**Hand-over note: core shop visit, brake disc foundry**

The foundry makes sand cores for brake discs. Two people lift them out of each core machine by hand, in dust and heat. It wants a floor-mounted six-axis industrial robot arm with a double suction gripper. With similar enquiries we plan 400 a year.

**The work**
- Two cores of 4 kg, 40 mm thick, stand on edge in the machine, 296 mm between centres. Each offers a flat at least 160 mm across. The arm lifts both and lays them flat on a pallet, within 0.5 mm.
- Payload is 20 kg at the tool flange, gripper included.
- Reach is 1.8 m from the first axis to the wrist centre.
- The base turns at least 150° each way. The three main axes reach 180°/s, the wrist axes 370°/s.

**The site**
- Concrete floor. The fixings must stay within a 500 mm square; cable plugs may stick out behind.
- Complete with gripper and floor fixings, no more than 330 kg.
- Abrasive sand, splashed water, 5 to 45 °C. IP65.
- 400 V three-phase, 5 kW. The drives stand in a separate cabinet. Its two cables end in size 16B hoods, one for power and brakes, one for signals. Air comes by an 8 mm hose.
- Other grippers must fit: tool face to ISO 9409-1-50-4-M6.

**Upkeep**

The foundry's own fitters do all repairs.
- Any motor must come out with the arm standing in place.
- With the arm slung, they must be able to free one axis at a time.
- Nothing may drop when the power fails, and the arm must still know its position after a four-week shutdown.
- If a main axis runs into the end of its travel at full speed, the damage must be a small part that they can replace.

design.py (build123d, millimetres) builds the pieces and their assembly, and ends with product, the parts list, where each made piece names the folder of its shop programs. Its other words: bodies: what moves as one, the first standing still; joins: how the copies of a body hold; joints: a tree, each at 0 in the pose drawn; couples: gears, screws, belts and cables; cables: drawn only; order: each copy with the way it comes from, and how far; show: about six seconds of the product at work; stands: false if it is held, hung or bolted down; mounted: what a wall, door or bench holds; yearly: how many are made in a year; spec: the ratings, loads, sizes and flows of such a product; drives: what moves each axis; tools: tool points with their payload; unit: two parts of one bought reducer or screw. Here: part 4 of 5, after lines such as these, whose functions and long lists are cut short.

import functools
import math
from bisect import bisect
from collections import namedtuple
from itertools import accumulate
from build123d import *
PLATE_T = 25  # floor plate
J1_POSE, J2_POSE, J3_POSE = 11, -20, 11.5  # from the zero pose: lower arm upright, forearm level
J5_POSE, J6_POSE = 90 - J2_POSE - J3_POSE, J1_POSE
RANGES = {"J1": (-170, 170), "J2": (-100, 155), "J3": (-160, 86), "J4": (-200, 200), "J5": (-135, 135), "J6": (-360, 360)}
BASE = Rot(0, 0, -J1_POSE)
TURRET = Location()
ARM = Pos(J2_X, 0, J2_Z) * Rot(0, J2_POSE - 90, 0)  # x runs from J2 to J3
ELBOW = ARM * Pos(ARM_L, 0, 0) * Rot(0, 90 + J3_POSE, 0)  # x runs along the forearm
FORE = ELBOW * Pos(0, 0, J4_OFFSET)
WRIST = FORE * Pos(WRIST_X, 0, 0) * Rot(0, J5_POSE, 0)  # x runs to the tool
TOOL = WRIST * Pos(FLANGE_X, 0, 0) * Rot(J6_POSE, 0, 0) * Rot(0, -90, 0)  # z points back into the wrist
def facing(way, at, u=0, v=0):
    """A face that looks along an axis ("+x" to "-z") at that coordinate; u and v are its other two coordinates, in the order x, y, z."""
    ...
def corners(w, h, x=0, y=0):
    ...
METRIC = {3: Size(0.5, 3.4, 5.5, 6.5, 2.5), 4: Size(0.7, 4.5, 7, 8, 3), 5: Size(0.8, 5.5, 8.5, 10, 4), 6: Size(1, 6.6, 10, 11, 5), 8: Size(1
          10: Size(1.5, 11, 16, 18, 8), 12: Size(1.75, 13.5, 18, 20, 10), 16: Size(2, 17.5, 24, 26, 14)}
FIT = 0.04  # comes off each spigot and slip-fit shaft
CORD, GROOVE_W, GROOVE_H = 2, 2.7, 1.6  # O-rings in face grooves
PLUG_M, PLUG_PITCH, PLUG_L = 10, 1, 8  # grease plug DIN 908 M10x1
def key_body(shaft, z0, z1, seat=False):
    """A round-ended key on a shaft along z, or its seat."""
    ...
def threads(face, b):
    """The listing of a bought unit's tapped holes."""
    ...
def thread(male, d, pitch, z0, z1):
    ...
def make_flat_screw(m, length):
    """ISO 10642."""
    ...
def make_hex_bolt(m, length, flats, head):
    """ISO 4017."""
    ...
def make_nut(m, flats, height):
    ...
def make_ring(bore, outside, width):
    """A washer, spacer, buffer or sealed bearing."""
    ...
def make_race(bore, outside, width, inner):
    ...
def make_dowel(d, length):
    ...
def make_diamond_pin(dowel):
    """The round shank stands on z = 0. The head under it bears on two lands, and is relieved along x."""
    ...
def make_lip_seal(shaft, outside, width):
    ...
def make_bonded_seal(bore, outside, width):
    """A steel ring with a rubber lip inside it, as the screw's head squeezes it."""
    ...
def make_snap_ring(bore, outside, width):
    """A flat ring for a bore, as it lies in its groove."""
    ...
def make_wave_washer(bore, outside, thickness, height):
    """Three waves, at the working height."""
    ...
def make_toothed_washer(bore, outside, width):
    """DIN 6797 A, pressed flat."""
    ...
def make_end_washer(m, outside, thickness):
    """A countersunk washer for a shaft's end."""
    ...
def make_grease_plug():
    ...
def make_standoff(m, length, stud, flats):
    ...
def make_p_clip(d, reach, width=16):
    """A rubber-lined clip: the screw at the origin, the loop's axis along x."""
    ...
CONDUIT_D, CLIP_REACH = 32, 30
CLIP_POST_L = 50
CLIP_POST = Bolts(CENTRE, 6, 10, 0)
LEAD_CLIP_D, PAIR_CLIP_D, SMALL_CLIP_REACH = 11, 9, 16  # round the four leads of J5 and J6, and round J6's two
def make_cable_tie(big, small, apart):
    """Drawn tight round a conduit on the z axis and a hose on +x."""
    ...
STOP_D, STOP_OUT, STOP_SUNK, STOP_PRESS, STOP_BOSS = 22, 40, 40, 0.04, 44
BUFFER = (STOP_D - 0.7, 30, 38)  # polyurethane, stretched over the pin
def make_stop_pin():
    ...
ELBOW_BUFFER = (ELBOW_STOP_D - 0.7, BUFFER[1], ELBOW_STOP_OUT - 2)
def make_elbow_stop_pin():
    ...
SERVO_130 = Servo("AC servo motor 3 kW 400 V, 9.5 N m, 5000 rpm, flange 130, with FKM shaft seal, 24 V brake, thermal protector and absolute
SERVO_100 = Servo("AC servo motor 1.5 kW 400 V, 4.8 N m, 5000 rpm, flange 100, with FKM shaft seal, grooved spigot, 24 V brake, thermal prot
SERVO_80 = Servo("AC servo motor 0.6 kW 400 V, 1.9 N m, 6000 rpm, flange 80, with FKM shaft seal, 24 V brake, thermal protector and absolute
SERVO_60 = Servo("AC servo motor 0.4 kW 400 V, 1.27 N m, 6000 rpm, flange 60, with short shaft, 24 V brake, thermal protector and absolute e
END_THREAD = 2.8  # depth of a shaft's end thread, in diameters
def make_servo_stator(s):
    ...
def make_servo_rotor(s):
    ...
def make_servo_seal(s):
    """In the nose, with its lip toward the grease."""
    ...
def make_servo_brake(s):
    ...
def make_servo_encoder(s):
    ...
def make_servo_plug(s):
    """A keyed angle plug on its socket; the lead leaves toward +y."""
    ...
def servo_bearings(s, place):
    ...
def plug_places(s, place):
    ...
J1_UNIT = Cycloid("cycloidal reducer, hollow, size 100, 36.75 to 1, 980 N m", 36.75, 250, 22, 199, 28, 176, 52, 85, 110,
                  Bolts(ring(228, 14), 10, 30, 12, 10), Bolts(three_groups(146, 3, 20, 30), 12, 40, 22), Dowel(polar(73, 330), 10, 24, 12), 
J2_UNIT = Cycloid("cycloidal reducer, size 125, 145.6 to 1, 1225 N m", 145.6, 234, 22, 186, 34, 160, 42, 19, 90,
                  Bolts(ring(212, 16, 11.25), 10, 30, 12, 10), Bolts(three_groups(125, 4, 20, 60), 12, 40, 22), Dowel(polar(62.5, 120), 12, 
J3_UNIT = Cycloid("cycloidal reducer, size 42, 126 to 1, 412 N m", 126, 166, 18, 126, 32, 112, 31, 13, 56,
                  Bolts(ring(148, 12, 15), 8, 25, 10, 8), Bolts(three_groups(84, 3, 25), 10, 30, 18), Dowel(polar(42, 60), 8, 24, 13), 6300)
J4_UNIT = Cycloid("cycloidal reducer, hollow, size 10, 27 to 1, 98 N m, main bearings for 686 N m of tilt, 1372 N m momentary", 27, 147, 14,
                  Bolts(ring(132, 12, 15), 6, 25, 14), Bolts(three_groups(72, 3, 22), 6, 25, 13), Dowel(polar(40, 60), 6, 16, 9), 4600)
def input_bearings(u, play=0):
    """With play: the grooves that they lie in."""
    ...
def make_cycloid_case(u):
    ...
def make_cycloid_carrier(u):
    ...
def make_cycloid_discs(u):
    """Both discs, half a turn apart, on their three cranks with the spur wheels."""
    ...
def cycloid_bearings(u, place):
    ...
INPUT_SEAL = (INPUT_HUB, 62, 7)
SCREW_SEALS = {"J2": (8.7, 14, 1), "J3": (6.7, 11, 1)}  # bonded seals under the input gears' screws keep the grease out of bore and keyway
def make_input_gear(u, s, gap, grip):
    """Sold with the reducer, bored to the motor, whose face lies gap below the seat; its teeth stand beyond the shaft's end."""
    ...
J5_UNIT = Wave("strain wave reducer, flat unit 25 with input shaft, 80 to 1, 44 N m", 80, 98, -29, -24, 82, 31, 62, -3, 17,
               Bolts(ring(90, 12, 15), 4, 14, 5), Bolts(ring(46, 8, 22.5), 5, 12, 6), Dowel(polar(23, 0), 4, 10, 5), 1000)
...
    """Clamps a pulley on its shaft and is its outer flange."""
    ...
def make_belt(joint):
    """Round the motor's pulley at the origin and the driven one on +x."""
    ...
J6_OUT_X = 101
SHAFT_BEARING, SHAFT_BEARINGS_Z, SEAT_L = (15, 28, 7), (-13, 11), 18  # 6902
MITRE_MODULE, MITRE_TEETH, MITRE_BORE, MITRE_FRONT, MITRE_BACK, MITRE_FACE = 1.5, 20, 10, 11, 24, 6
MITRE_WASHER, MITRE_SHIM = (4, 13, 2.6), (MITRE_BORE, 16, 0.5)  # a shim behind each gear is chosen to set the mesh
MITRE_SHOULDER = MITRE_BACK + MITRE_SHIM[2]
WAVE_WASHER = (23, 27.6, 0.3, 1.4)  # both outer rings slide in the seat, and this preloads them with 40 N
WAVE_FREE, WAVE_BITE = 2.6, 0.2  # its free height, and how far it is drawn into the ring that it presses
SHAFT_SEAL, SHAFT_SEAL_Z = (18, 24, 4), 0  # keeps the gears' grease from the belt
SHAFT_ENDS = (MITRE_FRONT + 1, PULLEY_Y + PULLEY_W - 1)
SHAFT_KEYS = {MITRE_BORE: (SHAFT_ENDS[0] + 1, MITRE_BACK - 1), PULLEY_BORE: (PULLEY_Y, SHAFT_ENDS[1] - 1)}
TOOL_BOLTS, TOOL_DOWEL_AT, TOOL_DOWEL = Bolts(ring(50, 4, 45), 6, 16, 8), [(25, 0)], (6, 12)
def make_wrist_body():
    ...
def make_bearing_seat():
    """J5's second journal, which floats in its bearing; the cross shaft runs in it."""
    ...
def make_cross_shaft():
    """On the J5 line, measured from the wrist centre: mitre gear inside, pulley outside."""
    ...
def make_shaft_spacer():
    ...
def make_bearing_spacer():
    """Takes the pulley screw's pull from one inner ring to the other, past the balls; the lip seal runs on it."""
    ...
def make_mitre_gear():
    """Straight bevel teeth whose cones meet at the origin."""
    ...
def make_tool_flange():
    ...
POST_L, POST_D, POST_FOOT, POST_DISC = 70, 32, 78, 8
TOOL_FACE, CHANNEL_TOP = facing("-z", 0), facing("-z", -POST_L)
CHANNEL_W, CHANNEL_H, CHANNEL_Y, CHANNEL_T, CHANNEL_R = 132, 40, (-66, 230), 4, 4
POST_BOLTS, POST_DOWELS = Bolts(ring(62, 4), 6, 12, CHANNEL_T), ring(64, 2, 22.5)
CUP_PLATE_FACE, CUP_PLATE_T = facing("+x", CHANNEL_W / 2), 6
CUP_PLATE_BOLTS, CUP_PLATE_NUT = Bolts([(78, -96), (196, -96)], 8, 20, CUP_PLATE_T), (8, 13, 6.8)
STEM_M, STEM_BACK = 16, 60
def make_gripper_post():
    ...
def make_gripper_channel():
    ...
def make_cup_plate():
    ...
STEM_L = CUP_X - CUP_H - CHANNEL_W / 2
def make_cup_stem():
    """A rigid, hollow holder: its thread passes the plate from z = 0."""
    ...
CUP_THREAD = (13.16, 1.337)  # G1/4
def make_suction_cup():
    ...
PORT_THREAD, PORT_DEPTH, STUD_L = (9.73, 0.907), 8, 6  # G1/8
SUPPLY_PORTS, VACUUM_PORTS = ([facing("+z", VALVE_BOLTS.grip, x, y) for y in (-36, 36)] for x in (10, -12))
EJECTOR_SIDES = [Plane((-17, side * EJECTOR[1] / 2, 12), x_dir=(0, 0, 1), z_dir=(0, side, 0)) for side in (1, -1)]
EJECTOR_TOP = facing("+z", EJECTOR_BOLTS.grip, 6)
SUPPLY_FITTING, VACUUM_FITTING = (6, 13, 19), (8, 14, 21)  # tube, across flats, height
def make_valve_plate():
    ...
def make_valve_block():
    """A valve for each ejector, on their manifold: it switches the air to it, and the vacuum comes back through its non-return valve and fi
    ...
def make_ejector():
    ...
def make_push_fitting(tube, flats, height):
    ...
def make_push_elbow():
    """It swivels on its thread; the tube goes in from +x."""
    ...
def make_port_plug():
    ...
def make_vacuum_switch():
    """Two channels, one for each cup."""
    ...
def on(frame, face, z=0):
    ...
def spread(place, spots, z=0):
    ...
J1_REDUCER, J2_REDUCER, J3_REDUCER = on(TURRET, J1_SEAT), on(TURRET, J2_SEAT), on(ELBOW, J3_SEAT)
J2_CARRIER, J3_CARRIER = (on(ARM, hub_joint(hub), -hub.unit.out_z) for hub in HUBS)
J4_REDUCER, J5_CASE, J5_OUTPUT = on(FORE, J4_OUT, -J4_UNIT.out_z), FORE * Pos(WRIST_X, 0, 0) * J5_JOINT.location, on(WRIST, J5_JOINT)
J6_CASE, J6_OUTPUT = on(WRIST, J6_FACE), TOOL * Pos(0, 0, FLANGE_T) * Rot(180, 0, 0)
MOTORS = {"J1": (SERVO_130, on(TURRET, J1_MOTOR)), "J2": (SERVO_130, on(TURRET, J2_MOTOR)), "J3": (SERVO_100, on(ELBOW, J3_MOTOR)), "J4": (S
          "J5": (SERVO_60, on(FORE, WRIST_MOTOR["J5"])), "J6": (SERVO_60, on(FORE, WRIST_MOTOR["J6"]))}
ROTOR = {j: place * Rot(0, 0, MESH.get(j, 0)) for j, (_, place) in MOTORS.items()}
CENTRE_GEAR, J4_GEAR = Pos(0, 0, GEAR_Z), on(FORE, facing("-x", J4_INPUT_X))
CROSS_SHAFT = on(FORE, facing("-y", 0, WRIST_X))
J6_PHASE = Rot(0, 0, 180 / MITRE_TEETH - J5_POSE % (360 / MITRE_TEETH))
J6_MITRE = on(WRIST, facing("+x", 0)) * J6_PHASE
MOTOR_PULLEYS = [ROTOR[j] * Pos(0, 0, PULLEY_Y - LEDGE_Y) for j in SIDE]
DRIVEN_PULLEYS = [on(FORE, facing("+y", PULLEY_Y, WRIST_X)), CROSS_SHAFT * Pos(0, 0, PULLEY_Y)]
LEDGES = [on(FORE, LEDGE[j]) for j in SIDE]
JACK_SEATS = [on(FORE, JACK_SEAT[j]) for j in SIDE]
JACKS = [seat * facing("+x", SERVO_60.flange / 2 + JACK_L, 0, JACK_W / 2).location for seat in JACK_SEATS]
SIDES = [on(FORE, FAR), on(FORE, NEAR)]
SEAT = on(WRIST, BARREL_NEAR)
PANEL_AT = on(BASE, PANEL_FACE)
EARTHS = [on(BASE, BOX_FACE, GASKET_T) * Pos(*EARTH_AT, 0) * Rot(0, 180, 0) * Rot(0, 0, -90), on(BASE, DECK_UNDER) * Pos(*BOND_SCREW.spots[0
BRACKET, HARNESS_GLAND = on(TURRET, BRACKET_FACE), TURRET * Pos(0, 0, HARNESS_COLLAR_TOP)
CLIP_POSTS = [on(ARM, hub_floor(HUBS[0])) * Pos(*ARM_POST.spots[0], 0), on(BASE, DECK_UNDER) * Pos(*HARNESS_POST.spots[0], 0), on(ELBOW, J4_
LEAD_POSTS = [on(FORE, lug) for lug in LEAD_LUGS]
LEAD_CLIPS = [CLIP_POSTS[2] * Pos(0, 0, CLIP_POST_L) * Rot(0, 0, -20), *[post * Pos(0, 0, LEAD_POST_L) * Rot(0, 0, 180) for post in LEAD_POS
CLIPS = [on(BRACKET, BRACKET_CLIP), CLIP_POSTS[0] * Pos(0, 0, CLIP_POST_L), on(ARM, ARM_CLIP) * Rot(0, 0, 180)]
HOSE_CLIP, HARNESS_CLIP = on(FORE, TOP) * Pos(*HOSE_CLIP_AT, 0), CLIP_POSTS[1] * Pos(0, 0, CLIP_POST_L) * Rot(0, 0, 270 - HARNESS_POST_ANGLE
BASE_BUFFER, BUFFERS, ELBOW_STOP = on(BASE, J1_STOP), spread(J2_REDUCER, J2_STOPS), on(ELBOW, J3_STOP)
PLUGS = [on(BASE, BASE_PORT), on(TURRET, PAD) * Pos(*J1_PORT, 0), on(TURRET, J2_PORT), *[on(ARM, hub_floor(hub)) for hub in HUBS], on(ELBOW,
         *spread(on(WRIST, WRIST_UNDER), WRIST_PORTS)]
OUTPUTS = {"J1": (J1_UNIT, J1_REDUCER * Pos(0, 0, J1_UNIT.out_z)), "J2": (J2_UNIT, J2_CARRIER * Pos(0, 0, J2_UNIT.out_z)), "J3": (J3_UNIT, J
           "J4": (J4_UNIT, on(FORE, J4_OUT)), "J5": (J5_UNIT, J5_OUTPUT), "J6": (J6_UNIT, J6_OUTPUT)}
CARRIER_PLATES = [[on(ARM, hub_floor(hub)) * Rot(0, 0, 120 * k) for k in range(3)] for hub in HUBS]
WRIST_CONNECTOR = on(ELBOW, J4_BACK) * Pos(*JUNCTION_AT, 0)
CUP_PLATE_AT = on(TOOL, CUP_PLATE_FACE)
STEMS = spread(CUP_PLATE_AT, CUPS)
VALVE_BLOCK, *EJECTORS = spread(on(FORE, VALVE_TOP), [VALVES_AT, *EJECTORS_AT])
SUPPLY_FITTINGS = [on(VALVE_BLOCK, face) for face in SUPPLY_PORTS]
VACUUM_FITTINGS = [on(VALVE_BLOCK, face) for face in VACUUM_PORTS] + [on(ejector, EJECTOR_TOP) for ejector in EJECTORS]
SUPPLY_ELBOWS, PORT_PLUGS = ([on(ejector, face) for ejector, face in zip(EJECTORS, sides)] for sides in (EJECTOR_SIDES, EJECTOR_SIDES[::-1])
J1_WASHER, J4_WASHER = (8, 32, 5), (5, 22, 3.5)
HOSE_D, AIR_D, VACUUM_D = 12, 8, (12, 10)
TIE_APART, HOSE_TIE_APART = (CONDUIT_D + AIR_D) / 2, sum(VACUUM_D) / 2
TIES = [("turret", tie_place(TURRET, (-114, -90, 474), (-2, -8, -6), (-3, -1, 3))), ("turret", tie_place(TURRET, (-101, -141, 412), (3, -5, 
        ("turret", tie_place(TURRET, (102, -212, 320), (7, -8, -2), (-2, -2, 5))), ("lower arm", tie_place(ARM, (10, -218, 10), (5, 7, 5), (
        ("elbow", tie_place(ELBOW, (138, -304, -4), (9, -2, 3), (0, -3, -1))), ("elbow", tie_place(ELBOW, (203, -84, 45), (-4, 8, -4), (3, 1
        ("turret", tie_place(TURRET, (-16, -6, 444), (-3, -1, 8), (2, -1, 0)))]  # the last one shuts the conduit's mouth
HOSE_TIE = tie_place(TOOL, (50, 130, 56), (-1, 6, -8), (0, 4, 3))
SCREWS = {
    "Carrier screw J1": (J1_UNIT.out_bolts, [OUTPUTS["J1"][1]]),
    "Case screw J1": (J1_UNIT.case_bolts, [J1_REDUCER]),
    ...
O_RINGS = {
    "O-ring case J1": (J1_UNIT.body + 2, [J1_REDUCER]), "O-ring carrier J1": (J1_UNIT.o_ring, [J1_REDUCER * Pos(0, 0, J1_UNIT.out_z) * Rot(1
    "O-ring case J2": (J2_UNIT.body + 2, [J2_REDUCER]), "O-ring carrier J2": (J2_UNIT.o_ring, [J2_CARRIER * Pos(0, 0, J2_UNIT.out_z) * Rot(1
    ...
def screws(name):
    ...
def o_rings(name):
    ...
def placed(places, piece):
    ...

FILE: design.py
def output_dowel(joint):
    """Its relieved sides face the axis and away from it: the spigot centres the link, and the pin only clocks it."""
    u, face = OUTPUTS[joint]
    x, y = u.dowel.spot
    return face * Pos(x, y, 0) * Rot(0, 0, math.degrees(math.atan2(y, x))) * make_diamond_pin(u.dowel)


def motors(s, make):
    return placed([ROTOR[j] if make is make_servo_rotor else place for j, (t, place) in MOTORS.items() if t is s], make(s))


def motor_bearings(s):
    return [bearing for t, place in MOTORS.values() if t is s for bearing in servo_bearings(s, place)]


def motor_plugs(s):
    return placed([spot for t, place in MOTORS.values() if t is s for spot in plug_places(s, place)], make_servo_plug(s))


if __name__ == "__main__":
    pulleys, mitre_ends = MOTOR_PULLEYS + DRIVEN_PULLEYS, [place * facing("-z", MITRE_FRONT).location for place in (CROSS_SHAFT, J6_MITRE)]
    j1_end, j4_end = (ROTOR[j] * Pos(0, 0, MOTORS[j][0].shaft_l + 1) for j in ("J1", "J4"))
    assembly = Compound(children=[
        BASE * make_floor_plate(),  # Floor plate-1
        *placed(spread(BASE, corners(ANCHOR_PITCH, ANCHOR_PITCH)), make_anchor()),  # Anchor
        BASE * make_base(),  # Base-1
        *placed(spread(BASE, FOOT_DOWELS, PLATE_T - FOOT_DOWEL[1] / 2), make_dowel(*FOOT_DOWEL)),  # Foot dowel
        *placed(spread(on(BASE, FOOT), FOOT_BOLTS.spots, FOOT_BOLTS.grip), make_ring(*FOOT_WASHER)),  # Foot washer
        *placed(spread(on(BASE, FOOT), FOOT_BOLTS.spots, FOOT_BOLTS.grip + FOOT_WASHER[2]), make_hex_bolt(FOOT_BOLTS.m, FOOT_BOLTS.length, 24, 10)),  # Foot bolt
        BASE * Pos(DECK_UNDER.origin) * make_cable_tube(),  # Cable tube-1
        BASE * Pos(0, 0, TUBE_TOP) * make_tube_liner(),  # Tube liner-1
        HARNESS_CLIP * make_p_clip(HARNESS_D, CLIP_REACH),  # Harness clip-1
        on(BASE, BOTTOM, (GASKET_T - GASKET_SHEET) / 2) * make_bottom_gasket(),  # Bottom gasket-1
        on(BASE, BOTTOM, GASKET_T) * make_bottom_cover(),  # Bottom cover-1
        on(BASE, BOX_FACE, (GASKET_T - GASKET_SHEET) / 2) * make_panel_gasket(),  # Panel gasket-1
        on(BASE, BOX_FACE, GASKET_T) * make_connector_plate(),  # Connector plate-1
        *placed(spread(PANEL_AT, SOCKETS), make_heavy_connector()),  # Heavy connector
        PANEL_AT * Pos(*BATTERY_AT, 0) * make_battery_box(),  # Battery box-1
        *placed(spread(PANEL_AT, BUTTONS_AT), make_panel_fitting(BUTTON_M, 14, 2, BUTTON_L)),  # Brake release button
        PANEL_AT * Pos(*AIR_AT, 0) * make_panel_fitting(AIR_M, 17, 20, 18),  # Air union-1
        *[place * Rot(180, 0, 0) * make_standoff(3, BOARD_GAP, 4, 5.5) for place in spread(on(BASE, BOX_FACE), BOARD_POSTS.spots, GASKET_T)],  # Board standoff
        *placed(EARTHS, make_toothed_washer(*EARTH_WASHER)),  # Earth washer
        *placed([earth * Pos(0, 0, EARTH_WASHER[2]) for earth in EARTHS], make_earth_lug()),  # Earth lug
        BASE * BOARD_FACE * make_battery_board(),  # Battery board-1

        TURRET * make_turret(),  # Turret-1
        J1_REDUCER * make_cycloid_case(J1_UNIT),  # J1 reducer case-1
        J1_REDUCER * make_cycloid_carrier(J1_UNIT),  # J1 reducer carrier-1
        J1_REDUCER * make_cycloid_discs(J1_UNIT),  # J1 reducer discs-1
        *cycloid_bearings(J1_UNIT, J1_REDUCER),  # J1 main bearing
        J1_REDUCER * make_v_ring(),  # J1 V-ring-1
        J1_REDUCER * make_j1_sleeve(),  # J1 reducer input-1
        *[J1_REDUCER * bearing for bearing in input_bearings(J1_UNIT)],  # J1 input bearing
        CENTRE_GEAR * make_centre_gear(),  # Centre gear-1
        Pos(0, 0, CHAMBER_Z) * make_race(*GEAR_BEARING, False),  # Gear bearing outer ring-1
        Pos(0, 0, CHAMBER_Z) * make_race(*GEAR_BEARING, True),  # Gear bearing inner ring-1
        ROTOR["J1"] * make_j1_pinion(),  # J1 pinion-1
        j1_end * make_end_washer(*J1_WASHER),  # J1 end washer-1
        j1_end * Pos(0, 0, J1_WASHER[2]) * make_flat_screw(8, 20),  # J1 end screw-1
        Pos(0, 0, TUBE_SEAL_Z) * make_lip_seal(*TUBE_SEAL),  # Tube seal-1
        Pos(0, 0, TUBE_TOP) * make_harness_collar(),  # Harness collar-1
        HARNESS_GLAND * make_harness_gland(),  # Harness gland-1
        HARNESS_GLAND * make_tube_grommet(),  # Tube grommet-1
        HARNESS_GLAND * make_gland_nut(),  # Gland nut-1
        BRACKET * make_cable_bracket(),  # Cable bracket-1
        CLIPS[0] * Pos(0, 0, -BRACKET_T) * Rot(180, 0, 0) * make_nut(6, 10, 5.2),  # Clip nut-1
        J2_REDUCER * make_cycloid_case(J2_UNIT),  # J2 reducer case-1
        J2_CARRIER * make_cycloid_carrier(J2_UNIT),  # J2 reducer carrier-1
        J2_CARRIER * make_cycloid_discs(J2_UNIT),  # J2 reducer discs-1
        *cycloid_bearings(J2_UNIT, J2_REDUCER),  # J2 main bearing
        ROTOR["J2"] * Pos(0, 0, J2_MOTOR_Y - SHOULDER_Y) * make_input_gear(J2_UNIT, SERVO_130, J2_MOTOR_Y - SHOULDER_Y, J2_INPUT_GRIP),  # J2 reducer input-1

        ROTOR["J2"] * Pos(0, 0, SERVO_130.shaft_l + J2_INPUT_GRIP) * make_bonded_seal(*SCREW_SEALS["J2"]),  # Screw seal J2-1
        *[MOTORS[j][1] * Pos(0, 0, motor_bore(MOTORS[j][0])[1][1]) * Rot(180, 0, 0) * make_lip_seal(*INPUT_SEAL) for j in ("J2", "J3")],  # Input seal

        ARM * make_lower_arm(),  # Lower arm-1
        *placed(CARRIER_PLATES[0], make_carrier_plate_j2()),  # Carrier plate J2
        *placed(CARRIER_PLATES[1], make_carrier_plate_j3()),  # Carrier plate J3
        *placed(CLIP_POSTS, make_standoff(6, CLIP_POST_L, CLIP_POST.length, 10)),  # Short clip post
        *placed(CLIPS, make_p_clip(CONDUIT_D, CLIP_REACH)),  # Conduit clip

        ELBOW * make_elbow(),  # Elbow-1
        on(ELBOW, SEAM) * make_elbow_cover(),  # Elbow cover-1
        J3_REDUCER * make_cycloid_case(J3_UNIT),  # J3 reducer case-1
        J3_CARRIER * make_cycloid_carrier(J3_UNIT),  # J3 reducer carrier-1
        J3_CARRIER * make_cycloid_discs(J3_UNIT),  # J3 reducer discs-1
        *cycloid_bearings(J3_UNIT, J3_REDUCER),  # J3 main bearing
        ROTOR["J3"] * Pos(0, 0, J3_MOTOR_Y - ELBOW_Y) * make_input_gear(J3_UNIT, SERVO_100, J3_MOTOR_Y - ELBOW_Y, J3_INPUT_GRIP),  # J3 reducer input-1
        ROTOR["J3"] * Pos(0, 0, SERVO_100.shaft_l + J3_INPUT_GRIP) * make_bonded_seal(*SCREW_SEALS["J3"]),  # Screw seal J3-1
        J4_REDUCER * make_cycloid_case(J4_UNIT),  # J4 reducer case-1
        J4_REDUCER * make_cycloid_carrier(J4_UNIT),  # J4 reducer carrier-1
        J4_REDUCER * make_cycloid_discs(J4_UNIT),  # J4 reducer discs-1
        *cycloid_bearings(J4_UNIT, J4_REDUCER),  # J4 main bearing
        *[J4_REDUCER * bearing for bearing in input_bearings(J4_UNIT)],  # J4 input bearing
        J4_REDUCER * make_j4_input(),  # J4 reducer input-1
        J4_GEAR * make_j4_gear(),  # J4 gear-1
        ROTOR["J4"] * make_j4_pinion(),  # J4 pinion-1
        j4_end * make_end_washer(*J4_WASHER),  # J4 end washer-1
        j4_end * Pos(0, 0, J4_WASHER[2]) * make_flat_screw(5, 12),  # J4 end screw-1
        on(ELBOW, J4_BACK, -SLEEVE_SEAL[2]) * make_lip_seal(*SLEEVE_SEAL),  # Sleeve seal-1
        on(ELBOW, ENTRY) * make_conduit_elbow(),  # Conduit fitting-1
        on(ELBOW, J3_BACK) * Pos(*GLAND_AT, 0) * make_gland(),  # Cable gland-1
        WRIST_CONNECTOR * make_wrist_connector(),  # Wrist connector-1

        FORE * make_neck(),  # Neck-1
        on(FORE, NECK_FLOOR) * make_cable_sleeve(),  # Cable sleeve-1
        on(FORE, NECK_FLOOR, SLEEVE_BOLTS.grip) * make_sleeve_liner(),  # Sleeve liner-1
        *placed(LEAD_POSTS, make_standoff(LEAD_POST.m, LEAD_POST_L, LEAD_POST.length, 10)),  # Lead post
        *placed(LEAD_CLIPS[:2], make_p_clip(LEAD_CLIP_D, SMALL_CLIP_REACH)),  # Lead clip
        LEAD_CLIPS[2] * make_p_clip(PAIR_CLIP_D, SMALL_CLIP_REACH),  # Pair clip-1
        on(FORE, NECK_FRONT) * Pos(*FORK_DOWELS[0], -FORK_DOWEL[1] / 2) * make_dowel(*FORK_DOWEL),  # Fork dowel-1
        on(FORE, NECK_FRONT) * Pos(*FORK_PIN.spot, 0) * Rot(180, 0, 90) * make_diamond_pin(FORK_PIN),  # Fork diamond pin-1
        FORE * make_fork(),  # Fork-1
        *placed(SIDES, make_rear_cover()),  # Rear cover
        *placed(SIDES, make_belt_cover()),  # Belt cover
        *placed(LEDGES, make_motor_plate()),  # Motor plate
        *placed([face * Pos(0, 0, MOTOR_PLATE_T) * Pos(x, y, 0) for face in LEDGES for x, y in PLATE_BOLTS.spots], make_ring(5.3, 10, 1)),  # Plate washer
        *placed(JACK_SEATS, make_jack_block()),  # Jack block
        *placed(JACKS, make_hex_bolt(4, JACK_L, 7, 2.8)),  # Jack screw
        *placed([jack * Pos(0, 0, JACK_X + JACK_W / 2 - SERVO_60.flange / 2 - JACK_L) for jack in JACKS], make_nut(4, 7, 3.2)),  # Jack nut
        *placed(MOTOR_PULLEYS, make_motor_pulley()),  # Motor pulley
        *placed(DRIVEN_PULLEYS, make_driven_pulley()),  # Driven pulley
        *placed([place * Pos(0, 0, PULLEY_W) for place in pulleys], make_pulley_disc()),  # Pulley disc
        *placed([place * Pos(0, 0, PULLEY_W + PULLEY_DISC[2]) for place in pulleys], make_flat_screw(5, 12)),  # Pulley screw
        LEDGES[0] * Pos(0, 0, BELT_Z) * make_belt("J5"),  # J5 belt-1
        LEDGES[1] * Pos(0, 0, BELT_Z) * make_belt("J6"),  # J6 belt-1

        WRIST * make_wrist_body(),  # Wrist body-1
        J5_CASE * make_wave_case(J5_UNIT),  # J5 reducer case-1
        J5_OUTPUT * make_wave_output(J5_UNIT),  # J5 reducer output-1
        J5_CASE * make_wave_input(J5_UNIT, PULLEY_Y - J5_OUT_Y, PULLEY_BORE, PULLEY_W - 1, 5),  # J5 reducer input-1
        CROSS_SHAFT * Pos(0, 0, WRIST_SEAL_Y) * make_lip_seal(*WRIST_SEAL),  # Wrist seal-1
        CROSS_SHAFT * Pos(0, 0, BEARING_Y) * make_race(*WRIST_BEARING, False),  # Wrist bearing outer ring-1
        CROSS_SHAFT * Pos(0, 0, BEARING_Y) * make_race(*WRIST_BEARING, True),  # Wrist bearing inner ring-1
        on(FORE, SNAP_FACE) * make_snap_ring(*SNAP_RING),  # Snap ring-1
        SEAT * make_bearing_seat(),  # Bearing seat-1
        SEAT * Pos(0, 0, SHAFT_SEAL_Z) * make_lip_seal(*SHAFT_SEAL),  # Shaft seal-1
        SEAT * Pos(0, 0, SHAFT_BEARINGS_Z[1] - WAVE_WASHER[3]) * make_wave_washer(*WAVE_WASHER[:3], WAVE_WASHER[3] + WAVE_BITE),  # Wave washer-1
        *placed([SEAT * Pos(0, 0, z) for z in SHAFT_BEARINGS_Z], make_race(*SHAFT_BEARING, False)),  # Shaft bearing outer ring
        *placed([SEAT * Pos(0, 0, z) for z in SHAFT_BEARINGS_Z], make_race(*SHAFT_BEARING, True)),  # Shaft bearing inner ring
        CROSS_SHAFT * make_cross_shaft(),  # Cross shaft-1
        SEAT * Pos(0, 0, SHAFT_BEARINGS_Z[0] + SHAFT_BEARING[2]) * make_bearing_spacer(),  # Bearing spacer-1
        SEAT * Pos(0, 0, SEAT_L) * make_shaft_spacer(),  # Shaft spacer-1
        *placed([CROSS_SHAFT, J6_MITRE], key_body(MITRE_BORE, *SHAFT_KEYS[MITRE_BORE])),  # Mitre key
        *placed([place * Pos(0, 0, MITRE_BACK) for place in (CROSS_SHAFT, J6_MITRE)], make_ring(*MITRE_SHIM)),  # Mitre shim
        CROSS_SHAFT * key_body(PULLEY_BORE, *SHAFT_KEYS[PULLEY_BORE]),  # Pulley key-1
        *placed([CROSS_SHAFT, J6_MITRE], make_mitre_gear()),  # Mitre gear
        *placed(mitre_ends, make_end_washer(*MITRE_WASHER)),  # Mitre washer
        *placed([end * Pos(0, 0, MITRE_WASHER[2]) for end in mitre_ends], make_flat_screw(4, 10)),  # Mitre screw
        J6_CASE * make_wave_case(J6_UNIT),  # J6 reducer case-1
        J6_OUTPUT * make_wave_output(J6_UNIT),  # J6 reducer output-1
        J6_CASE * J6_PHASE * make_wave_input(J6_UNIT, J6_OUT_X - MITRE_SHOULDER, MITRE_BORE, MITRE_SHOULDER - SHAFT_ENDS[0], 4),  # J6 reducer input-1
        J6_OUTPUT * make_tool_flange(),  # Tool flange-1

        TOOL * Pos(*TOOL_DOWEL_AT[0], -TOOL_DOWEL[1] / 2) * make_dowel(*TOOL_DOWEL),  # Tool dowel-1
        TOOL * make_gripper_post(),  # Gripper post-1
        *placed(spread(on(TOOL, CHANNEL_TOP), POST_DOWELS, -POST_DISC), make_dowel(*TOOL_DOWEL)),  # Post dowel
        TOOL * make_gripper_channel(),  # Gripper channel-1
        CUP_PLATE_AT * make_cup_plate(),  # Cup plate-1
        *[place * Rot(180, 0, 0) * make_nut(*CUP_PLATE_NUT) for place in spread(CUP_PLATE_AT, CUP_PLATE_BOLTS.spots, -CHANNEL_T)],  # Cup plate nut
        *placed(STEMS, make_cup_stem()),  # Cup stem
        *placed([stem * Pos(0, 0, -8) for stem in STEMS], make_nut(STEM_M, 24, 8)),  # Stem nut
        *placed([stem * Pos(0, 0, STEM_L) for stem in STEMS], make_suction_cup()),  # Suction cup
        on(FORE, TOP) * make_valve_plate(),  # Valve plate-1
        VALVE_BLOCK * make_valve_block(),  # Valve block-1
        *placed(EJECTORS, make_ejector()),  # Ejector
        *placed(SUPPLY_FITTINGS, make_push_fitting(*SUPPLY_FITTING)),  # Supply fitting
        *placed(VACUUM_FITTINGS, make_push_fitting(*VACUUM_FITTING)),  # Vacuum fitting
        *placed(SUPPLY_ELBOWS, make_push_elbow()),  # Supply elbow
        *placed(PORT_PLUGS, make_port_plug()),  # Port plug
        on(FORE, TOP) * Pos(TOP_PADS_X[2], 0, 0) * make_vacuum_switch(),  # Vacuum switch-1
        HOSE_CLIP * make_p_clip(HOSE_D, SMALL_CLIP_REACH),  # Hose clip-1
        *placed([place for _, place in TIES], make_cable_tie(CONDUIT_D, AIR_D, TIE_APART)),  # Cable tie
        HOSE_TIE * make_cable_tie(*VACUUM_D, HOSE_TIE_APART),  # Hose tie-1
        BASE_BUFFER * make_ring(*BUFFER),  # Base buffer-1
        *placed(BUFFERS, make_ring(*BUFFER)),  # Stop buffer
        *placed([*BUFFERS, BASE_BUFFER], make_stop_pin()),  # Stop pin
        ELBOW_STOP * make_elbow_stop_pin(),  # Elbow stop pin-1
        ELBOW_STOP * make_ring(*ELBOW_BUFFER),  # Elbow buffer-1
        *placed(PLUGS, make_grease_plug()),  # Grease plug
        output_dowel("J1"),  # J1 dowel-1
        output_dowel("J2"),  # J2 dowel-1
        output_dowel("J3"),  # J3 dowel-1
        output_dowel("J4"),  # J4 dowel-1
        output_dowel("J5"),  # J5 dowel-1
        output_dowel("J6"),  # J6 dowel-1

        *motors(SERVO_130, make_servo_stator),  # Motor 130 stator
        *motors(SERVO_130, make_servo_rotor),  # Motor 130 rotor
        *motors(SERVO_130, make_servo_brake),  # Motor 130 brake
        *motors(SERVO_130, make_servo_encoder),  # Motor 130 encoder
        *motors(SERVO_130, make_servo_seal),  # Motor 130 seal
        *motor_bearings(SERVO_130),  # Motor 130 bearing
        *motor_plugs(SERVO_130),  # Motor 130 plug
        *motors(SERVO_100, make_servo_stator),  # Motor 100 stator
        *motors(SERVO_100, make_servo_rotor),  # Motor 100 rotor
        *motors(SERVO_100, make_servo_brake),  # Motor 100 brake
        *motors(SERVO_100, make_servo_encoder),  # Motor 100 encoder
        *motors(SERVO_100, make_servo_seal),  # Motor 100 seal
        *motor_bearings(SERVO_100),  # Motor 100 bearing
        *motor_plugs(SERVO_100),  # Motor 100 plug
        *motors(SERVO_80, make_servo_stator),  # Motor 80 stator
        *motors(SERVO_80, make_servo_rotor),  # Motor 80 rotor
        *motors(SERVO_80, make_servo_brake),  # Motor 80 brake
        *motors(SERVO_80, make_servo_encoder),  # Motor 80 encoder
        *motors(SERVO_80, make_servo_seal),  # Motor 80 seal
        *motor_bearings(SERVO_80),  # Motor 80 bearing
        *motor_plugs(SERVO_80),  # Motor 80 plug
        *motors(SERVO_60, make_servo_stator),  # Motor 60 stator
        *motors(SERVO_60, make_servo_rotor),  # Motor 60 rotor
        *motors(SERVO_60, make_servo_brake),  # Motor 60 brake
        *motors(SERVO_60, make_servo_encoder),  # Motor 60 encoder
        *motor_bearings(SERVO_60),  # Motor 60 bearing
        *motor_plugs(SERVO_60),  # Motor 60 plug
        *o_rings("O-ring case J1"),  # O-ring case J1
        *o_rings("O-ring carrier J1"),  # O-ring carrier J1
        *o_rings("O-ring case J2"),  # O-ring case J2
        *o_rings("O-ring carrier J2"),  # O-ring carrier J2
        *o_rings("O-ring case J3"),  # O-ring case J3
        *o_rings("O-ring carrier J3"),  # O-ring carrier J3
        *o_rings("O-ring case J4"),  # O-ring case J4
        *o_rings("O-ring output J4"),  # O-ring output J4
        *o_rings("O-ring sleeve"),  # O-ring sleeve
        *o_rings("O-ring tube"),  # O-ring tube
        *o_rings("O-ring deck"),  # O-ring deck
        *o_rings("O-ring gland"),  # O-ring gland
        *o_rings("O-ring motor 130"),  # O-ring motor 130
        *o_rings("O-ring motor 100"),  # O-ring motor 100
        *o_rings("O-ring motor 80"),  # O-ring motor 80
        *screws("Carrier screw J1"),  # Carrier screw J1
        *screws("Case screw J1"),  # Case screw J1
        *screws("Centre gear screw"),  # Centre gear screw
        *screws("Tube screw"),  # Tube screw
        *screws("Connector plate screw"),  # Connector plate screw
        *screws("Connector screw"),  # Connector screw
        *screws("Battery box screw"),  # Battery box screw
        *screws("Earth screw"),  # Earth screw
        *screws("Bottom cover screw"),  # Bottom cover screw
        *screws("Board screw"),  # Board screw
        *screws("Motor screw J1"),  # Motor screw J1
        *screws("Bracket screw"),  # Bracket screw
        *screws("Case screw J2"),  # Case screw J2
        *screws("Motor screw J2"),  # Motor screw J2
        *screws("Input screw J2"),  # Input screw J2
        *screws("Carrier screw J2"),  # Carrier screw J2
        *screws("Carrier screw J3"),  # Carrier screw J3
        *screws("Case screw J3"),  # Case screw J3
        *screws("Motor screw J3"),  # Motor screw J3
        *screws("Input screw J3"),  # Input screw J3
        *screws("Case screw J4"),  # Case screw J4
        *screws("Gear screw J4"),  # Gear screw J4
        *screws("Motor screw J4"),  # Motor screw J4
        *screws("Wrist connector screw"),  # Wrist connector screw
        *screws("Elbow cover screw"),  # Elbow cover screw
        *screws("Fitting screw"),  # Fitting screw
        *screws("Stop screw"),  # Stop screw
        *screws("Neck screw"),  # Neck screw
        *screws("Sleeve screw"),  # Sleeve screw
        *screws("Fork screw"),  # Fork screw
        *screws("Case screw J5"),  # Case screw J5
        *screws("Wrist screw"),  # Wrist screw
        *screws("Case screw J6"),  # Case screw J6
        *screws("Bearing seat screw"),  # Bearing seat screw
        *screws("Wrist motor screw"),  # Wrist motor screw
        *screws("Motor plate screw"),  # Motor plate screw
        *screws("Jack block screw"),  # Jack block screw
        *screws("Rear cover screw"),  # Rear cover screw
        *screws("Belt cover screw"),  # Belt cover screw
        *screws("Flange screw"),  # Flange screw
        *screws("Tool screw"),  # Tool screw
        *screws("Channel screw"),  # Channel screw
        *screws("Cup plate screw"),  # Cup plate screw
        *screws("Valve plate screw"),  # Valve plate screw
        *screws("Valve screw"),  # Valve screw
        *screws("Ejector screw"),  # Ejector screw
        *screws("Switch screw"),  # Switch screw
        *screws("Blanking screw"),  # Blanking screw
        *screws("Clip screw"),  # Clip screw
    ])


# ================================================================ the product
def point(frame, *p):
    return [round(v, 3) for v in (frame * Pos(*p)).position]


def way(frame, *v):
    return [round(b - a, 5) for a, b in zip(frame.position, (frame * Pos(*(v or (0, 0, 1)))).position)]


def copies(name, *numbers):
    return [f"{name}-{n}" for n in numbers]


def each(name, count):
    return copies(name, *range(1, count + 1))


def one(*names):
    return [f"{name}-1" for name in names]


def set_of(name, face=None):
    """The screws of one joint, or of one of its faces."""
    n, faces = len(SCREWS[name][0].spots), SCREWS[name][1]
    return each(name, n * len(faces)) if face is None else copies(name, *range(face * n + 1, face * n + n + 1))


def sets(*names):
    return [screw for name in names for screw in set_of(name)]


def motor(joint):
    """The copies of a motor that stand, and its rotor."""
    s, n = MOTORS[joint][0], 2 if joint in ("J2", "J6") else 1
    name = f"Motor {s.flange}"
    return [f"{name} {part}-{n}" for part in ("stator", "brake", "encoder", *["seal"] * bool(s.seal))] + copies(f"{name} bearing", 2 * n - 1, 2 * n) + copies(f"{name} plug", 2 * n - 1, 2 * n), f"{name} rotor-{n}"


def whole_motor(joint):
    return [*motor(joint)[0], motor(joint)[1]]


def cycloid(joint):
    return one(*(f"{joint} reducer {part}" for part in ("case", "carrier", "discs", "input"))) + each(f"{joint} main bearing", 2)


def wave(joint):
    return one(*(f"{joint} reducer {part}" for part in ("case", "output", "input")))


def made(name, material, finish, **more):
    return {name: {"folder": name.lower().replace(" ", "_"), "material": material, "finish": finish, **more}}


def bought(name, what, material, finish, grams=None, holes=None, **more):
    return {name: {"bought": what, "material": material, "finish": finish, **({"grams": round(grams, 1)} if grams else {}), **({"threads": holes} if holes else {}), **more}}


def standard(name, what, finish="black steel"):
    return {name: {"bought": what, "finish": finish}}


def diamond_pin(name, dowel):
    return bought(name, f"diamond dowel pin {dowel.d} x {dowel.length}, hardened and ground, shank p6, head {dowel.d - FIT:g}", "steel", "bright steel")


def servo_pieces(s):
    name = f"Motor {s.flange}"
    return (bought(f"{name} stator", s.name, "aluminium", "dark grey paint" if s is SERVO_130 else "black paint", 0.52 * s.grams)
            | bought(f"{name} rotor", s.name, "steel", "bright steel", 0.24 * s.grams, [thread(False, s.end_m, METRIC[s.end_m].pitch, s.shaft_l, s.shaft_l - END_THREAD * s.end_m)])
            | bought(f"{name} bearing", s.name, "bearing steel", "bright steel", 0.01 * s.grams) | bought(f"{name} brake", s.name, "steel", "black paint", 0.16 * s.grams)
            | bought(f"{name} encoder", s.name, "aluminium", "black paint", 0.04 * s.grams) | bought(f"{name} plug", s.name, "zinc", "black plastic", 0.01 * s.grams)
            | (bought(f"{name} seal", s.name, "rubber FKM", "brown rubber") if s.seal else {}))


def cycloid_pieces(joint, u, finish, input_grams, holes=None, shares=(0.3, 0.42, 0.17, 0.02)):
    case, carrier, discs, bearing = (share * u.grams for share in shares)
    return (bought(f"{joint} reducer case", u.name, "alloy steel", finish, case)
            | bought(f"{joint} reducer carrier", u.name, "alloy steel", "grey steel", carrier, threads(Plane.XY.offset(u.out_z), u.out_bolts))
            | bought(f"{joint} reducer discs", u.name, "bearing steel", "bright steel", discs) | bought(f"{joint} main bearing", u.name, "bearing steel", "bright steel", bearing)
            | bought(f"{joint} reducer input", u.name, "alloy steel", "bright steel", input_grams, holes))


def wave_pieces(joint, u, finishes, holes):
    return (bought(f"{joint} reducer case", u.name, "alloy steel", finishes[0], 0.6 * u.grams)
            | bought(f"{joint} reducer output", u.name, "bearing steel", finishes[1], 0.22 * u.grams, threads(Plane.XY, u.out_bolts))
            | bought(f"{joint} reducer input", u.name, "alloy steel", "bright steel", 0.18 * u.grams, holes))


def end_thread(m, z):
    return [thread(False, m, METRIC[m].pitch, z, z + END_THREAD * m)]


def port_threads(faces):
    return [thread(False, *PORT_THREAD, 0, 0) | {"from": list(face.origin), "to": list(face.offset(-PORT_DEPTH).origin)} for face in faces]


def post_threads(m, length, stud):
    return [thread(True, m, METRIC[m].pitch, 0, -stud), thread(False, m, METRIC[m].pitch, length, length - 2.5 * m)]


WHITE, IRON, LIGHT, GEAR_STEEL, ALLOY = "#e9edf0 paint", "ductile iron", "aluminium A356", "alloy steel 42CrMo4", "aluminium 6061-T6"
HARD_ANODISED = "dark grey anodised aluminium"
HARNESS_GLAND_NAME = "cable gland M63 x 1.5, IP68, with cap nut and slit seven-hole insert"
PAINTED_OVER = ("Case screw J2", "Case screw J3", "Blanking screw")
PIECES = {}

for entry in [
    made("Floor plate", "mild steel S235", "#a9a79f paint"), made("Base", IRON, "#1c1c1f paint"), made("Cable tube", "steel C45", "blackened steel"),
    made("Panel gasket", "rubber NBR", "black rubber"), made("Connector plate", "mild steel S235", "#1c1c1f paint"), made("Battery board", "FR4", "green"),
    made("Turret", IRON, WHITE), made("Centre gear", GEAR_STEEL, "bright steel"), made("J1 pinion", GEAR_STEEL, "bright steel"), made("Cable bracket", "mild steel S235", WHITE),
    made("Lower arm", LIGHT, WHITE), made("Elbow", LIGHT, WHITE), made("Elbow cover", LIGHT, WHITE), made("J4 gear", GEAR_STEEL, "bright steel"), made("J4 pinion", GEAR_STEEL, "bright steel"),
    made("Neck", LIGHT, WHITE), made("Cable sleeve", ALLOY, HARD_ANODISED), made("Fork", LIGHT, WHITE), made("Rear cover", LIGHT, WHITE), made("Belt cover", LIGHT, WHITE),
    made("Motor plate", "mild steel S235", "zinc steel"), made("Jack block", ALLOY, "aluminium"), made("Motor pulley", ALLOY, HARD_ANODISED), made("Driven pulley", ALLOY, HARD_ANODISED),
    made("Pulley disc", ALLOY, "aluminium"), made("Wrist body", LIGHT, WHITE), made("Bearing seat", "steel C45", "bright steel"), made("Cross shaft", "alloy steel 42CrMo4", "bright steel"),
    made("Shaft spacer", "steel C45", "bright steel"), made("Bearing spacer", "steel C45", "bright steel"), made("Tool flange", "steel C45", "blackened steel"), made("Gripper post", ALLOY, "aluminium"),
    made("Gripper channel", "structural steel S355", "#a8a397 paint"), made("Cup plate", "structural steel S355", "#8d8880 paint"), made("Valve plate", "aluminium 5052-H32", "#a8a397 paint"),
    made("Bottom cover", "mild steel S235", "#1c1c1f paint"), made("Bottom gasket", "rubber NBR", "black rubber"), made("Tube liner", "acetal (POM)", "white plastic"),
    made("Harness collar", ALLOY, "black anodised aluminium"), made("Carrier plate J2", "steel C45", "zinc steel"), made("Carrier plate J3", "steel C45", "zinc steel"),
    made("Stop pin", "alloy steel 42CrMo4", "zinc steel"), made("Elbow stop pin", "alloy steel 42CrMo4", "zinc steel"), made("Sleeve liner", "acetal (POM)", "white plastic"),
    *map(servo_pieces, (SERVO_130, SERVO_100, SERVO_80, SERVO_60)),
    cycloid_pieces("J1", J1_UNIT, "grey steel", 1650, threads(facing("-z", TURRET_Z - GEAR_Z - GEAR_SEAT), GEAR_BOLTS)), cycloid_pieces("J2", J2_UNIT, WHITE, 430), cycloid_pieces("J3", J3_UNIT, WHITE, 680),
    bought("J1 input bearing", J1_UNIT.name, "bearing steel", "bright steel", 160),
    cycloid_pieces("J4", J4_UNIT, "grey steel", 260, threads(facing("-z", J4_INPUT_X - J4_SEAT.origin.X), J4_GEAR_BOLTS), (0.39, 0.32, 0.14, 0.04)),
    bought("J4 input bearing", J4_UNIT.name, "bearing steel", "bright steel", 25),
    wave_pieces("J5", J5_UNIT, ("grey steel", "bright steel"), end_thread(5, J5_OUT_Y - SHAFT_ENDS[1])),
    wave_pieces("J6", J6_UNIT, (WHITE, "blackened steel"), end_thread(4, SHAFT_ENDS[0] - J6_OUT_X)),
    bought("Anchor", "wedge anchor M16 with washer and nut", "steel", "zinc steel", 135),
    standard("Foot dowel", "ISO2338 10x40", "bright steel"), standard("Fork dowel", "ISO2338 6x20", "bright steel"), standard("Tool dowel", "ISO2338 6x12", "bright steel"),
    standard("Post dowel", "ISO2338 6x12", "bright steel"),
    diamond_pin("Fork diamond pin", FORK_PIN), *(diamond_pin(f"{j} dowel", u.dowel) for j, (u, _) in OUTPUTS.items()),
    standard("Foot washer", "ISO7089 M16", "zinc steel"), standard("Foot bolt", "ISO4017 M16x45", "zinc steel"), standard("Plate washer", "ISO7089 M5", "zinc steel"),
    standard("Jack screw", "ISO4017 M4x35", "zinc steel"), standard("Jack nut", "ISO4032 M4", "zinc steel"), standard("Clip nut", "ISO4032 M6", "zinc steel"),
    standard("Cup plate nut", "ISO4032 M8", "zinc steel"), standard("J1 end screw", "ISO10642 M8x20"),
    standard("J4 end screw", "ISO10642 M5x12"), standard("Pulley screw", "ISO10642 M5x12"), standard("Mitre screw", "ISO10642 M4x10"),
    bought("Heavy connector", "heavy-duty connector size 16B with modular inserts, flange gasket, two locking levers and hood, 690 V 40 A", "aluminium", "grey paint", 520),
    bought("Battery box", "sealed battery box with screwed lid and two lithium cells ER14505, each behind its own diode, 3.6 V", "ABS", "black plastic", 70),
    bought("Brake release button", "sealed panel push button 12 mm, momentary, flush, changeover contact, 24 V 2 A", "stainless steel 304", "stainless steel", 9, [thread(True, BUTTON_M, BUTTON_PITCH, 0, -6)]),
    bought("Harness gland", HARNESS_GLAND_NAME, "brass", "nickel", 290,
           [thread(True, HARNESS_GLAND_M, HARNESS_GLAND_PITCH, *ends) for ends in ((0, -HARNESS_GLAND_THREAD), (GROMMET_Z, GROMMET_TOP - 2))]),
    bought("Gland nut", HARNESS_GLAND_NAME, "brass", "nickel", 165, [thread(False, HARNESS_GLAND_M, HARNESS_GLAND_PITCH, GROMMET_TOP - GLAND_NUT_L, GROMMET_TOP)]),
    bought("Tube grommet", HARNESS_GLAND_NAME, "rubber NBR", "black rubber"),
    bought("Earth lug", "ring terminal M4 for 2.5 mm2", "copper", "tin", 2), bought("Earth washer", "toothed lock washer DIN 6797 A 4.3", "spring steel", "zinc steel"),
    bought("Air union", "push-in bulkhead union M12 for 8 mm hose", "brass", "nickel", 25, [thread(True, AIR_M, 1, 0, -6)]),
    bought("Board standoff", "hexagon standoff M3 x 20, male and female", "brass", "nickel", 4, post_threads(3, BOARD_GAP, 4)),
    bought("Short clip post", "hexagon standoff M6 x 50, male and female", "steel", "zinc steel", 33, post_threads(6, CLIP_POST_L, CLIP_POST.length)),
    *(bought(name, "cable tie 4.8 x 200, nylon, 220 N", "PA6", "white plastic", 1, flexible=True) for name in ("Cable tie", "Hose tie")),
    bought("Lead post", "hexagon standoff M6 x 20, male and female", "steel", "zinc steel", 12, post_threads(LEAD_POST.m, LEAD_POST_L, LEAD_POST.length)),
    bought("Lead clip", "rubber-lined P-clip 11 mm, M6", "steel", "zinc steel", 11), bought("Pair clip", "rubber-lined P-clip 9 mm, M6", "steel", "zinc steel", 10),
    bought("Harness clip", "rubber-lined P-clip 36 mm, M6", "steel", "zinc steel", 33),
    bought("Conduit clip", "rubber-lined P-clip 32 mm, M6", "steel", "zinc steel", 30), bought("Hose clip", "rubber-lined P-clip 12 mm, M6", "steel", "zinc steel", 12),
    *(bought(name, f"countersunk shaft end washer {size[1]} mm for M{size[0]}", "steel", "black steel") for name, size in (("J1 end washer", J1_WASHER), ("J4 end washer", J4_WASHER), ("Mitre washer", MITRE_WASHER))),
    *(bought(name, "rotary shaft seal {} x {} x {}, type A, nbr".format(*size), "rubber NBR", "black rubber") for name, size in (("Tube seal", TUBE_SEAL), ("Sleeve seal", SLEEVE_SEAL), ("Wrist seal", WRIST_SEAL))),
    *(bought(name, "rotary shaft seal {} x {} x {}, type A, fkm".format(*size), "rubber FKM", "brown rubber") for name, size in (("Input seal", INPUT_SEAL), ("Shaft seal", SHAFT_SEAL))),
    *(bought(f"Screw seal {j}", "bonded seal M{}, {} x {} x {}, nitrile, 400 bar".format(MOTORS[j][0].end_m, *size), "steel", "zinc steel") for j, size in SCREW_SEALS.items()),
    bought("J1 V-ring", "V-ring axial seal V-250 L, nbr", "rubber NBR", "black rubber"),
    bought("Conduit fitting", "divisible flanged 90 degree conduit fitting, size 29", "PA6", "black plastic", 70),
    bought("Cable gland", "divisible cable gland M32 x 1.5 with slit three-hole insert", "PA6", "black plastic", 28, [thread(True, GLAND_M, 1.5, 0, -11)]),
    bought("Wrist connector", "keyed and latched modular connector pair, 12 contacts 690 V 10 A and two screened signal inserts, with foot", "PA6", "black plastic", 45),
    *(bought(f"{j} belt", f"timing belt round-tooth 5 mm, 9 wide, endless, {n * BELT_PITCH} long, {n} teeth", "rubber", "black rubber", 0.153 * n, flexible=True) for j, n in BELT_TEETH.items()),
    *(bought(f"{name} bearing {ring_name} ring", f"sealed ball bearing 6815-2RS{play}, 75 x 95 x 10", "bearing steel", "bright steel", grams)
      for name, play in (("Wrist", " C3"), ("Gear", "")) for ring_name, grams in (("outer", 95), ("inner", 50))),
    bought("Snap ring", "flat snap ring for a bore, SB 95", "spring steel", "black steel", flexible=True),
    bought("Wave washer", f"wave spring washer for ball bearings, 27.6 x 23 x 0.3, free height {WAVE_FREE}, 40 N at {WAVE_WASHER[3]}", "spring steel", "black steel", flexible=True),
    bought("Mitre shim", "shim ring 10 x 16 x 0.5, steel, DIN 988", "steel", "bright steel"),
    standard("Shaft bearing outer ring", "BEARING 6902", "bright steel"), standard("Shaft bearing inner ring", "BEARING 6902", "bright steel"),
    bought("Mitre key", "parallel key DIN 6885 A 3 x 3 x 10", "steel C45", "bright steel"), bought("Pulley key", "parallel key DIN 6885 A 5 x 5 x 10", "steel C45", "bright steel"),
    bought("Mitre gear", "mitre gear, module 1.5, 20 teeth, hardened and ground, bore 10 with keyway", "alloy steel", "bright steel", 42),
    bought("Cup stem", "suction cup holder M16, hollow, G1/4", "steel", "chrome", 140, [thread(True, STEM_M, 1.5, -16, CUP_PLATE_T), thread(False, *CUP_THREAD, STEM_L, STEM_L - 11)]),
    bought("Stem nut", "thin nut M16 x 1.5", "steel", "zinc steel", 18, [thread(False, STEM_M, 1.5, 0, 8)]),
    bought("Suction cup", "vacuum suction cup 140 mm, silicone, on a G1/4 fitting", "silicone", "#dfe3e6 plastic", 150, [thread(True, *CUP_THREAD, 0, -9.5)]),
    bought("Valve block", "two ejector control valves on a manifold with G1/8 top ports, each with a self-holding supply valve, a blow-off valve, a non-return valve and a vacuum filter, four coils 24 V 1.5 W", "aluminium", "aluminium", 560,
           port_threads(SUPPLY_PORTS + VACUUM_PORTS)),
    *(bought(name, what, "brass", finish, grams, [thread(True, *PORT_THREAD, 0, -STUD_L)]) for name, what, finish, grams in (
        ("Supply fitting", "push-in pneumatic fitting G1/8, 6 mm tube, straight, 10 bar", "nickel", 12), ("Vacuum fitting", "push-in pneumatic fitting G1/8, 8 mm tube, straight, 10 bar", "nickel", 15),
        ("Supply elbow", "push-in elbow G1/8, 6 mm tube, swivelling, 10 bar", "nickel", 16), ("Port plug", "screw plug DIN 908 G1/8 with captive seal", "brass", 6))),
    bought("Ejector", "vacuum ejector G1/8 with silencer", "aluminium", "aluminium", 70, port_threads([*EJECTOR_SIDES, EJECTOR_TOP])),
    bought("Vacuum switch", "two-channel vacuum switch 24 V with foot", "stainless steel 304", "stainless steel", 110),
    *(bought(name, "polyurethane spring tube 30 x 22 x 38, 90 Shore A", "TPU", finish, 15) for name, finish in (("Base buffer", "dark grey plastic"), ("Stop buffer", "#e9edf0 plastic"))),
    bought("Elbow buffer", "polyurethane spring tube 30 x 20 x 56, 90 Shore A", "TPU", "#e9edf0 plastic", 27),
    bought("Grease plug", "screw plug DIN 908 M10 x 1 with captive seal", "steel", "zinc steel", 7, [thread(True, PLUG_M, PLUG_PITCH, 0, -PLUG_L)]),
    *(standard(name, f"ORING {bore}x{CORD}", "black rubber") for name, (bore, _) in O_RINGS.items()),
    *(standard(name, f"ISO4762 M{b.m}x{b.length}", WHITE if name in PAINTED_OVER else "zinc steel" if name[:-1] in ("Case screw J", "Carrier screw J") else "black steel") for name, (b, _) in SCREWS.items()),
]:
    PIECES |= entry


def belt_drive(n):
    """What the forearm carries for the motor of J5 (1) or J6 (2)."""
    return [*copies("Motor plate", n), *copies("Jack block", n), *copies("Jack screw", n), *copies("Jack nut", n)]


def pulley_end(n):
    return copies("Pulley disc", n) + copies("Pulley screw", n)


def mitre(n):
    return [f"Mitre {name}-{n}" for name in ("shim", "key", "gear", "washer", "screw")]


FORK_PINS = one("Fork dowel", "Fork diamond pin")
BODIES = {
    "base": one("Floor plate", "Base", "J1 reducer carrier", "J1 reducer discs", "J1 input bearing"),
    "turret": [*one("Turret", "J1 reducer case", "J2 reducer case", "Tube seal", "Input seal", "Cable bracket", "Conduit clip", "Clip screw", "Clip nut", "O-ring case J1", "O-ring case J2"),
               *one("Gear bearing outer ring", "Harness collar", "Harness gland", "Tube grommet", "Gland nut", "O-ring gland", "J1 V-ring"), *copies("Cable tie", 1, 2, 3, 7),
               *each("J1 main bearing", 2), *each("J2 main bearing", 2), *each("O-ring motor 130", 2), *motor("J1")[0], *motor("J2")[0], *each("Stop buffer", 2), *each("Stop pin", 2),
               *copies("Grease plug", 2, 3), *sets("Case screw J1", "Case screw J2", "Motor screw J1", "Motor screw J2", "Bracket screw")],
    "lower arm": [*one("Lower arm", "J2 reducer carrier", "J2 reducer discs", "J3 reducer carrier", "J3 reducer discs", "O-ring carrier J2", "O-ring carrier J3", "Short clip post", "J2 dowel", "J3 dowel"),
                  "Cable tie-4", *each("Carrier plate J2", 3), *each("Carrier plate J3", 3), *copies("Conduit clip", 2, 3), *copies("Clip screw", 2, 3), *copies("Grease plug", 4, 5), *sets("Carrier screw J2", "Carrier screw J3")],
    "elbow": [*one("Elbow", "Elbow cover", "J3 reducer case", "J4 reducer case", "Sleeve seal", "Conduit fitting", "Cable gland", "O-ring case J3", "O-ring case J4", "O-ring motor 100", "O-ring motor 80"), "Input seal-2",
              *one("Elbow buffer", "Elbow stop pin", "Stop screw", "Wrist connector", "Lead clip"), "Short clip post-3", "Clip screw-6", *copies("Cable tie", 5, 6), *each("J3 main bearing", 2), *each("J4 main bearing", 2),
              *motor("J3")[0], *motor("J4")[0], *copies("Grease plug", 6, 7, 8),
              *sets("Case screw J3", "Case screw J4", "Motor screw J3", "Motor screw J4", "Wrist connector screw", "Elbow cover screw", "Fitting screw")],
    "forearm": [*one("Fork", "Neck", "J4 reducer carrier", "J4 reducer discs", "Sleeve liner", "Pair clip", "O-ring output J4", "Cable sleeve", "O-ring sleeve", "J5 reducer case", "Wrist bearing outer ring", "J5 belt", "J6 belt", "Valve plate", "Valve block", "Vacuum switch", "Hose clip"),
                *copies("Clip screw", 4, 7, 8), "Lead clip-2", *each("Lead post", 2), *each("J4 input bearing", 2), *each("Supply fitting", 2), *each("Vacuum fitting", 4), *each("Supply elbow", 2), *each("Port plug", 2),
                "J4 dowel-1", "Wrist seal-1", "Snap ring-1", *FORK_PINS, *each("Rear cover", 2), *each("Belt cover", 2), *each("Plate washer", 8), *each("Ejector", 2), *belt_drive(1), *belt_drive(2), *motor("J5")[0], *motor("J6")[0],
                *sets("Neck screw", "Sleeve screw", "Fork screw", "Case screw J5", "Wrist motor screw", "Motor plate screw", "Jack block screw", "Rear cover screw", "Belt cover screw",
                      "Valve plate screw", "Valve screw", "Ejector screw", "Switch screw", "Blanking screw")],
    "wrist": [*one("Wrist body", "J5 reducer output", "J6 reducer case", "Bearing seat", "Wrist bearing inner ring", "J5 dowel", "Shaft seal", "Wave washer"), *each("Shaft bearing outer ring", 2),
              *copies("Grease plug", 9, 10), *sets("Wrist screw", "Case screw J6", "Bearing seat screw")],
    "tool": [*one("Tool flange", "J6 reducer output", "J6 dowel", "Tool dowel", "Gripper post", "Gripper channel", "Cup plate", "Hose tie"), *each("Post dowel", 2), *each("Cup plate nut", 2), *each("Cup stem", 2), *each("Stem nut", 2),
             *each("Suction cup", 2), *sets("Flange screw", "Tool screw", "Channel screw", "Cup plate screw")],
    "J1 input": [*one("J1 reducer input", "Centre gear", "Gear bearing inner ring"), *sets("Centre gear screw")],
    "J1 rotor": [motor("J1")[1], *one("J1 pinion", "J1 end washer", "J1 end screw")],
    "J2 rotor": [motor("J2")[1], *one("J2 reducer input", "Screw seal J2", "Input screw J2")],
    "J3 rotor": [motor("J3")[1], *one("J3 reducer input", "Screw seal J3", "Input screw J3")],
    "J4 input": [*one("J4 reducer input", "J4 gear"), *sets("Gear screw J4")],
    "J4 rotor": [motor("J4")[1], *one("J4 pinion", "J4 end washer", "J4 end screw")],
    "J5 input": [*one("J5 reducer input", "Driven pulley"), *pulley_end(3)],
    "J5 rotor": [motor("J5")[1], "Motor pulley-1", *pulley_end(1)],
    "J6 input": ["J6 reducer input-1", *mitre(2)],
    "cross shaft": [*one("Cross shaft", "Bearing spacer", "Shaft spacer", "Pulley key"), "Driven pulley-2", *each("Shaft bearing inner ring", 2), *pulley_end(4), *mitre(1)],
    "J6 rotor": [motor("J6")[1], "Motor pulley-2", *pulley_end(2)],
}
POSE = {"J1": J1_POSE, "J2": J2_POSE, "J3": J3_POSE, "J4": 0, "J5": J5_POSE, "J6": J6_POSE}


def hinge(name, fixed, moves, place, flip=1):
    limits = {"range": [end - POSE[name] for end in RANGES[name]]} if name in RANGES else {}
    return {"name": name, "type": "hinge", "on": fixed, "moves": moves, "at": point(place, 0, 0, 0), "axis": way(place, 0, 0, flip), **limits}


def drive(joint, rated, peak, speed, **more):
    return {"joint": joint, "by": [motor(joint)[0][0], motor(joint)[1]], "rated": rated, "peak": peak, "speed": speed, "brake": True, **more}


def put(names, frame=None, travel=60, towards=(0, 0, 1)):
    """A step that comes in along the frame's z, or along another of its directions."""
    step = {"put": [names] if isinstance(names, str) else names}
    return step | ({"from": way(frame, *towards), "travel": travel} if frame is not None else {})


def drive_in(name, face=0):
    b, faces = SCREWS[name]
    return put(set_of(name, face), faces[face], b.length + b.sunk + 10)


def ring_on(name, n=1):
    """An O-ring goes into its groove."""
    return put(f"{name}-{n}", O_RINGS[name][1][n - 1], 80, BACK)


def group(name, *steps):
    return {"group": name, "steps": list(steps)}


def plug_in(n):
    return put(f"Grease plug-{n}", PLUGS[n - 1], 30)


def buffer_on(n):
    return [put(f"Stop pin-{n}", BUFFERS[n - 1], STOP_SUNK + 10), put(f"Stop buffer-{n}", BUFFERS[n - 1], STOP_OUT + 10)]


def dowel_in(joint):
    """Pressed into the bare link, from the reducer's side."""
    return put(f"{joint} dowel-1", OUTPUTS[joint][1], 30, BACK)


def earth_on(n):
    return [put(f"Earth {name}-{n}", EARTHS[n - 1], 10) for name in ("washer", "lug")] + [drive_in("Earth screw", n - 1)]


def lead_clip_on(clip, n):
    """In by the near window, and down onto its post."""
    path = [[length * v for v in way(FORE, *heading)] for heading, length in (((0, -1, 0), 5), ((0, 0, 1), 20 * (n - 1)), ((0, -1, 0), 90)) if length]
    return [put(f"Lead post-{n}", LEAD_POSTS[n - 1], 110), put(clip) | {"path": path}, drive_in("Clip screw", 5 + n)]


def wrist_motor(joint, n):
    place, ledge = MOTORS[joint][1], LEDGES[n - 1]
    return [group(f"{joint} motor", put(whole_motor(joint)), put(f"Motor plate-{n}", place, 40), drive_in("Wrist motor screw", n - 1), put(f"Motor pulley-{n}", place, 40)),
            group(f"{joint} jack", put(f"Jack block-{n}"), put(f"Jack nut-{n}", JACKS[n - 1], 10), put(f"Jack screw-{n}", JACKS[n - 1], 40)), put(f"@{joint} jack", ledge, 40), drive_in("Jack block screw", n - 1),
            put(f"@{joint} motor", place, 170), put(copies("Plate washer", *range(4 * n - 3, 4 * n + 1)), ledge, 20), drive_in("Motor plate screw", n - 1),
            put(f"Driven pulley-{n}", ledge, 30), put(f"{joint} belt-1", ledge, 30), put(copies("Pulley disc", n, n + 2), ledge, 20), put(copies("Pulley screw", n, n + 2), ledge, 20)]


def mitre_on(n, place):
    return [put(name, place, 50, AHEAD) if "key" in name else put(name, place, 30, BACK) for name in mitre(n)]


def pinion_on(joint):
    return [put(f"{joint} {name}-1", ROTOR[joint], 70) for name in ("pinion", "end washer", "end screw")]


BACK, AHEAD = (0, 0, -1), (1, 0, 0)
ORDER = [
    group("J1 reducer", put([*cycloid("J1"), "J1 input bearing-1"]), put("Centre gear-1", CENTRE_GEAR, 30), drive_in("Centre gear screw"),
          put(one("Gear bearing outer ring", "Gear bearing inner ring"), CENTRE_GEAR, 20), ring_on("O-ring case J1"), ring_on("O-ring carrier J1"), ring_on("O-ring deck")),
    group("turret", put("Turret-1"), put("Harness collar-1", J1_REDUCER, 150), put("Tube seal-1", J1_REDUCER, 90), put("@J1 reducer", J1_REDUCER, 100), drive_in("Case screw J1"), put("J1 V-ring-1", J1_REDUCER, 70)),
    group("connector plate", put("Connector plate-1"), put(each("Heavy connector", 2), PANEL_AT, 30), drive_in("Connector screw"),
          put(one("Battery box", "Air union") + each("Brake release button", len(BUTTONS_AT)), PANEL_AT, 40), drive_in("Battery box screw"), *earth_on(1),
          put(each("Board standoff", 4), PANEL_AT, 20, BACK), put("Battery board-1", PANEL_AT, 20, BACK), drive_in("Board screw")),
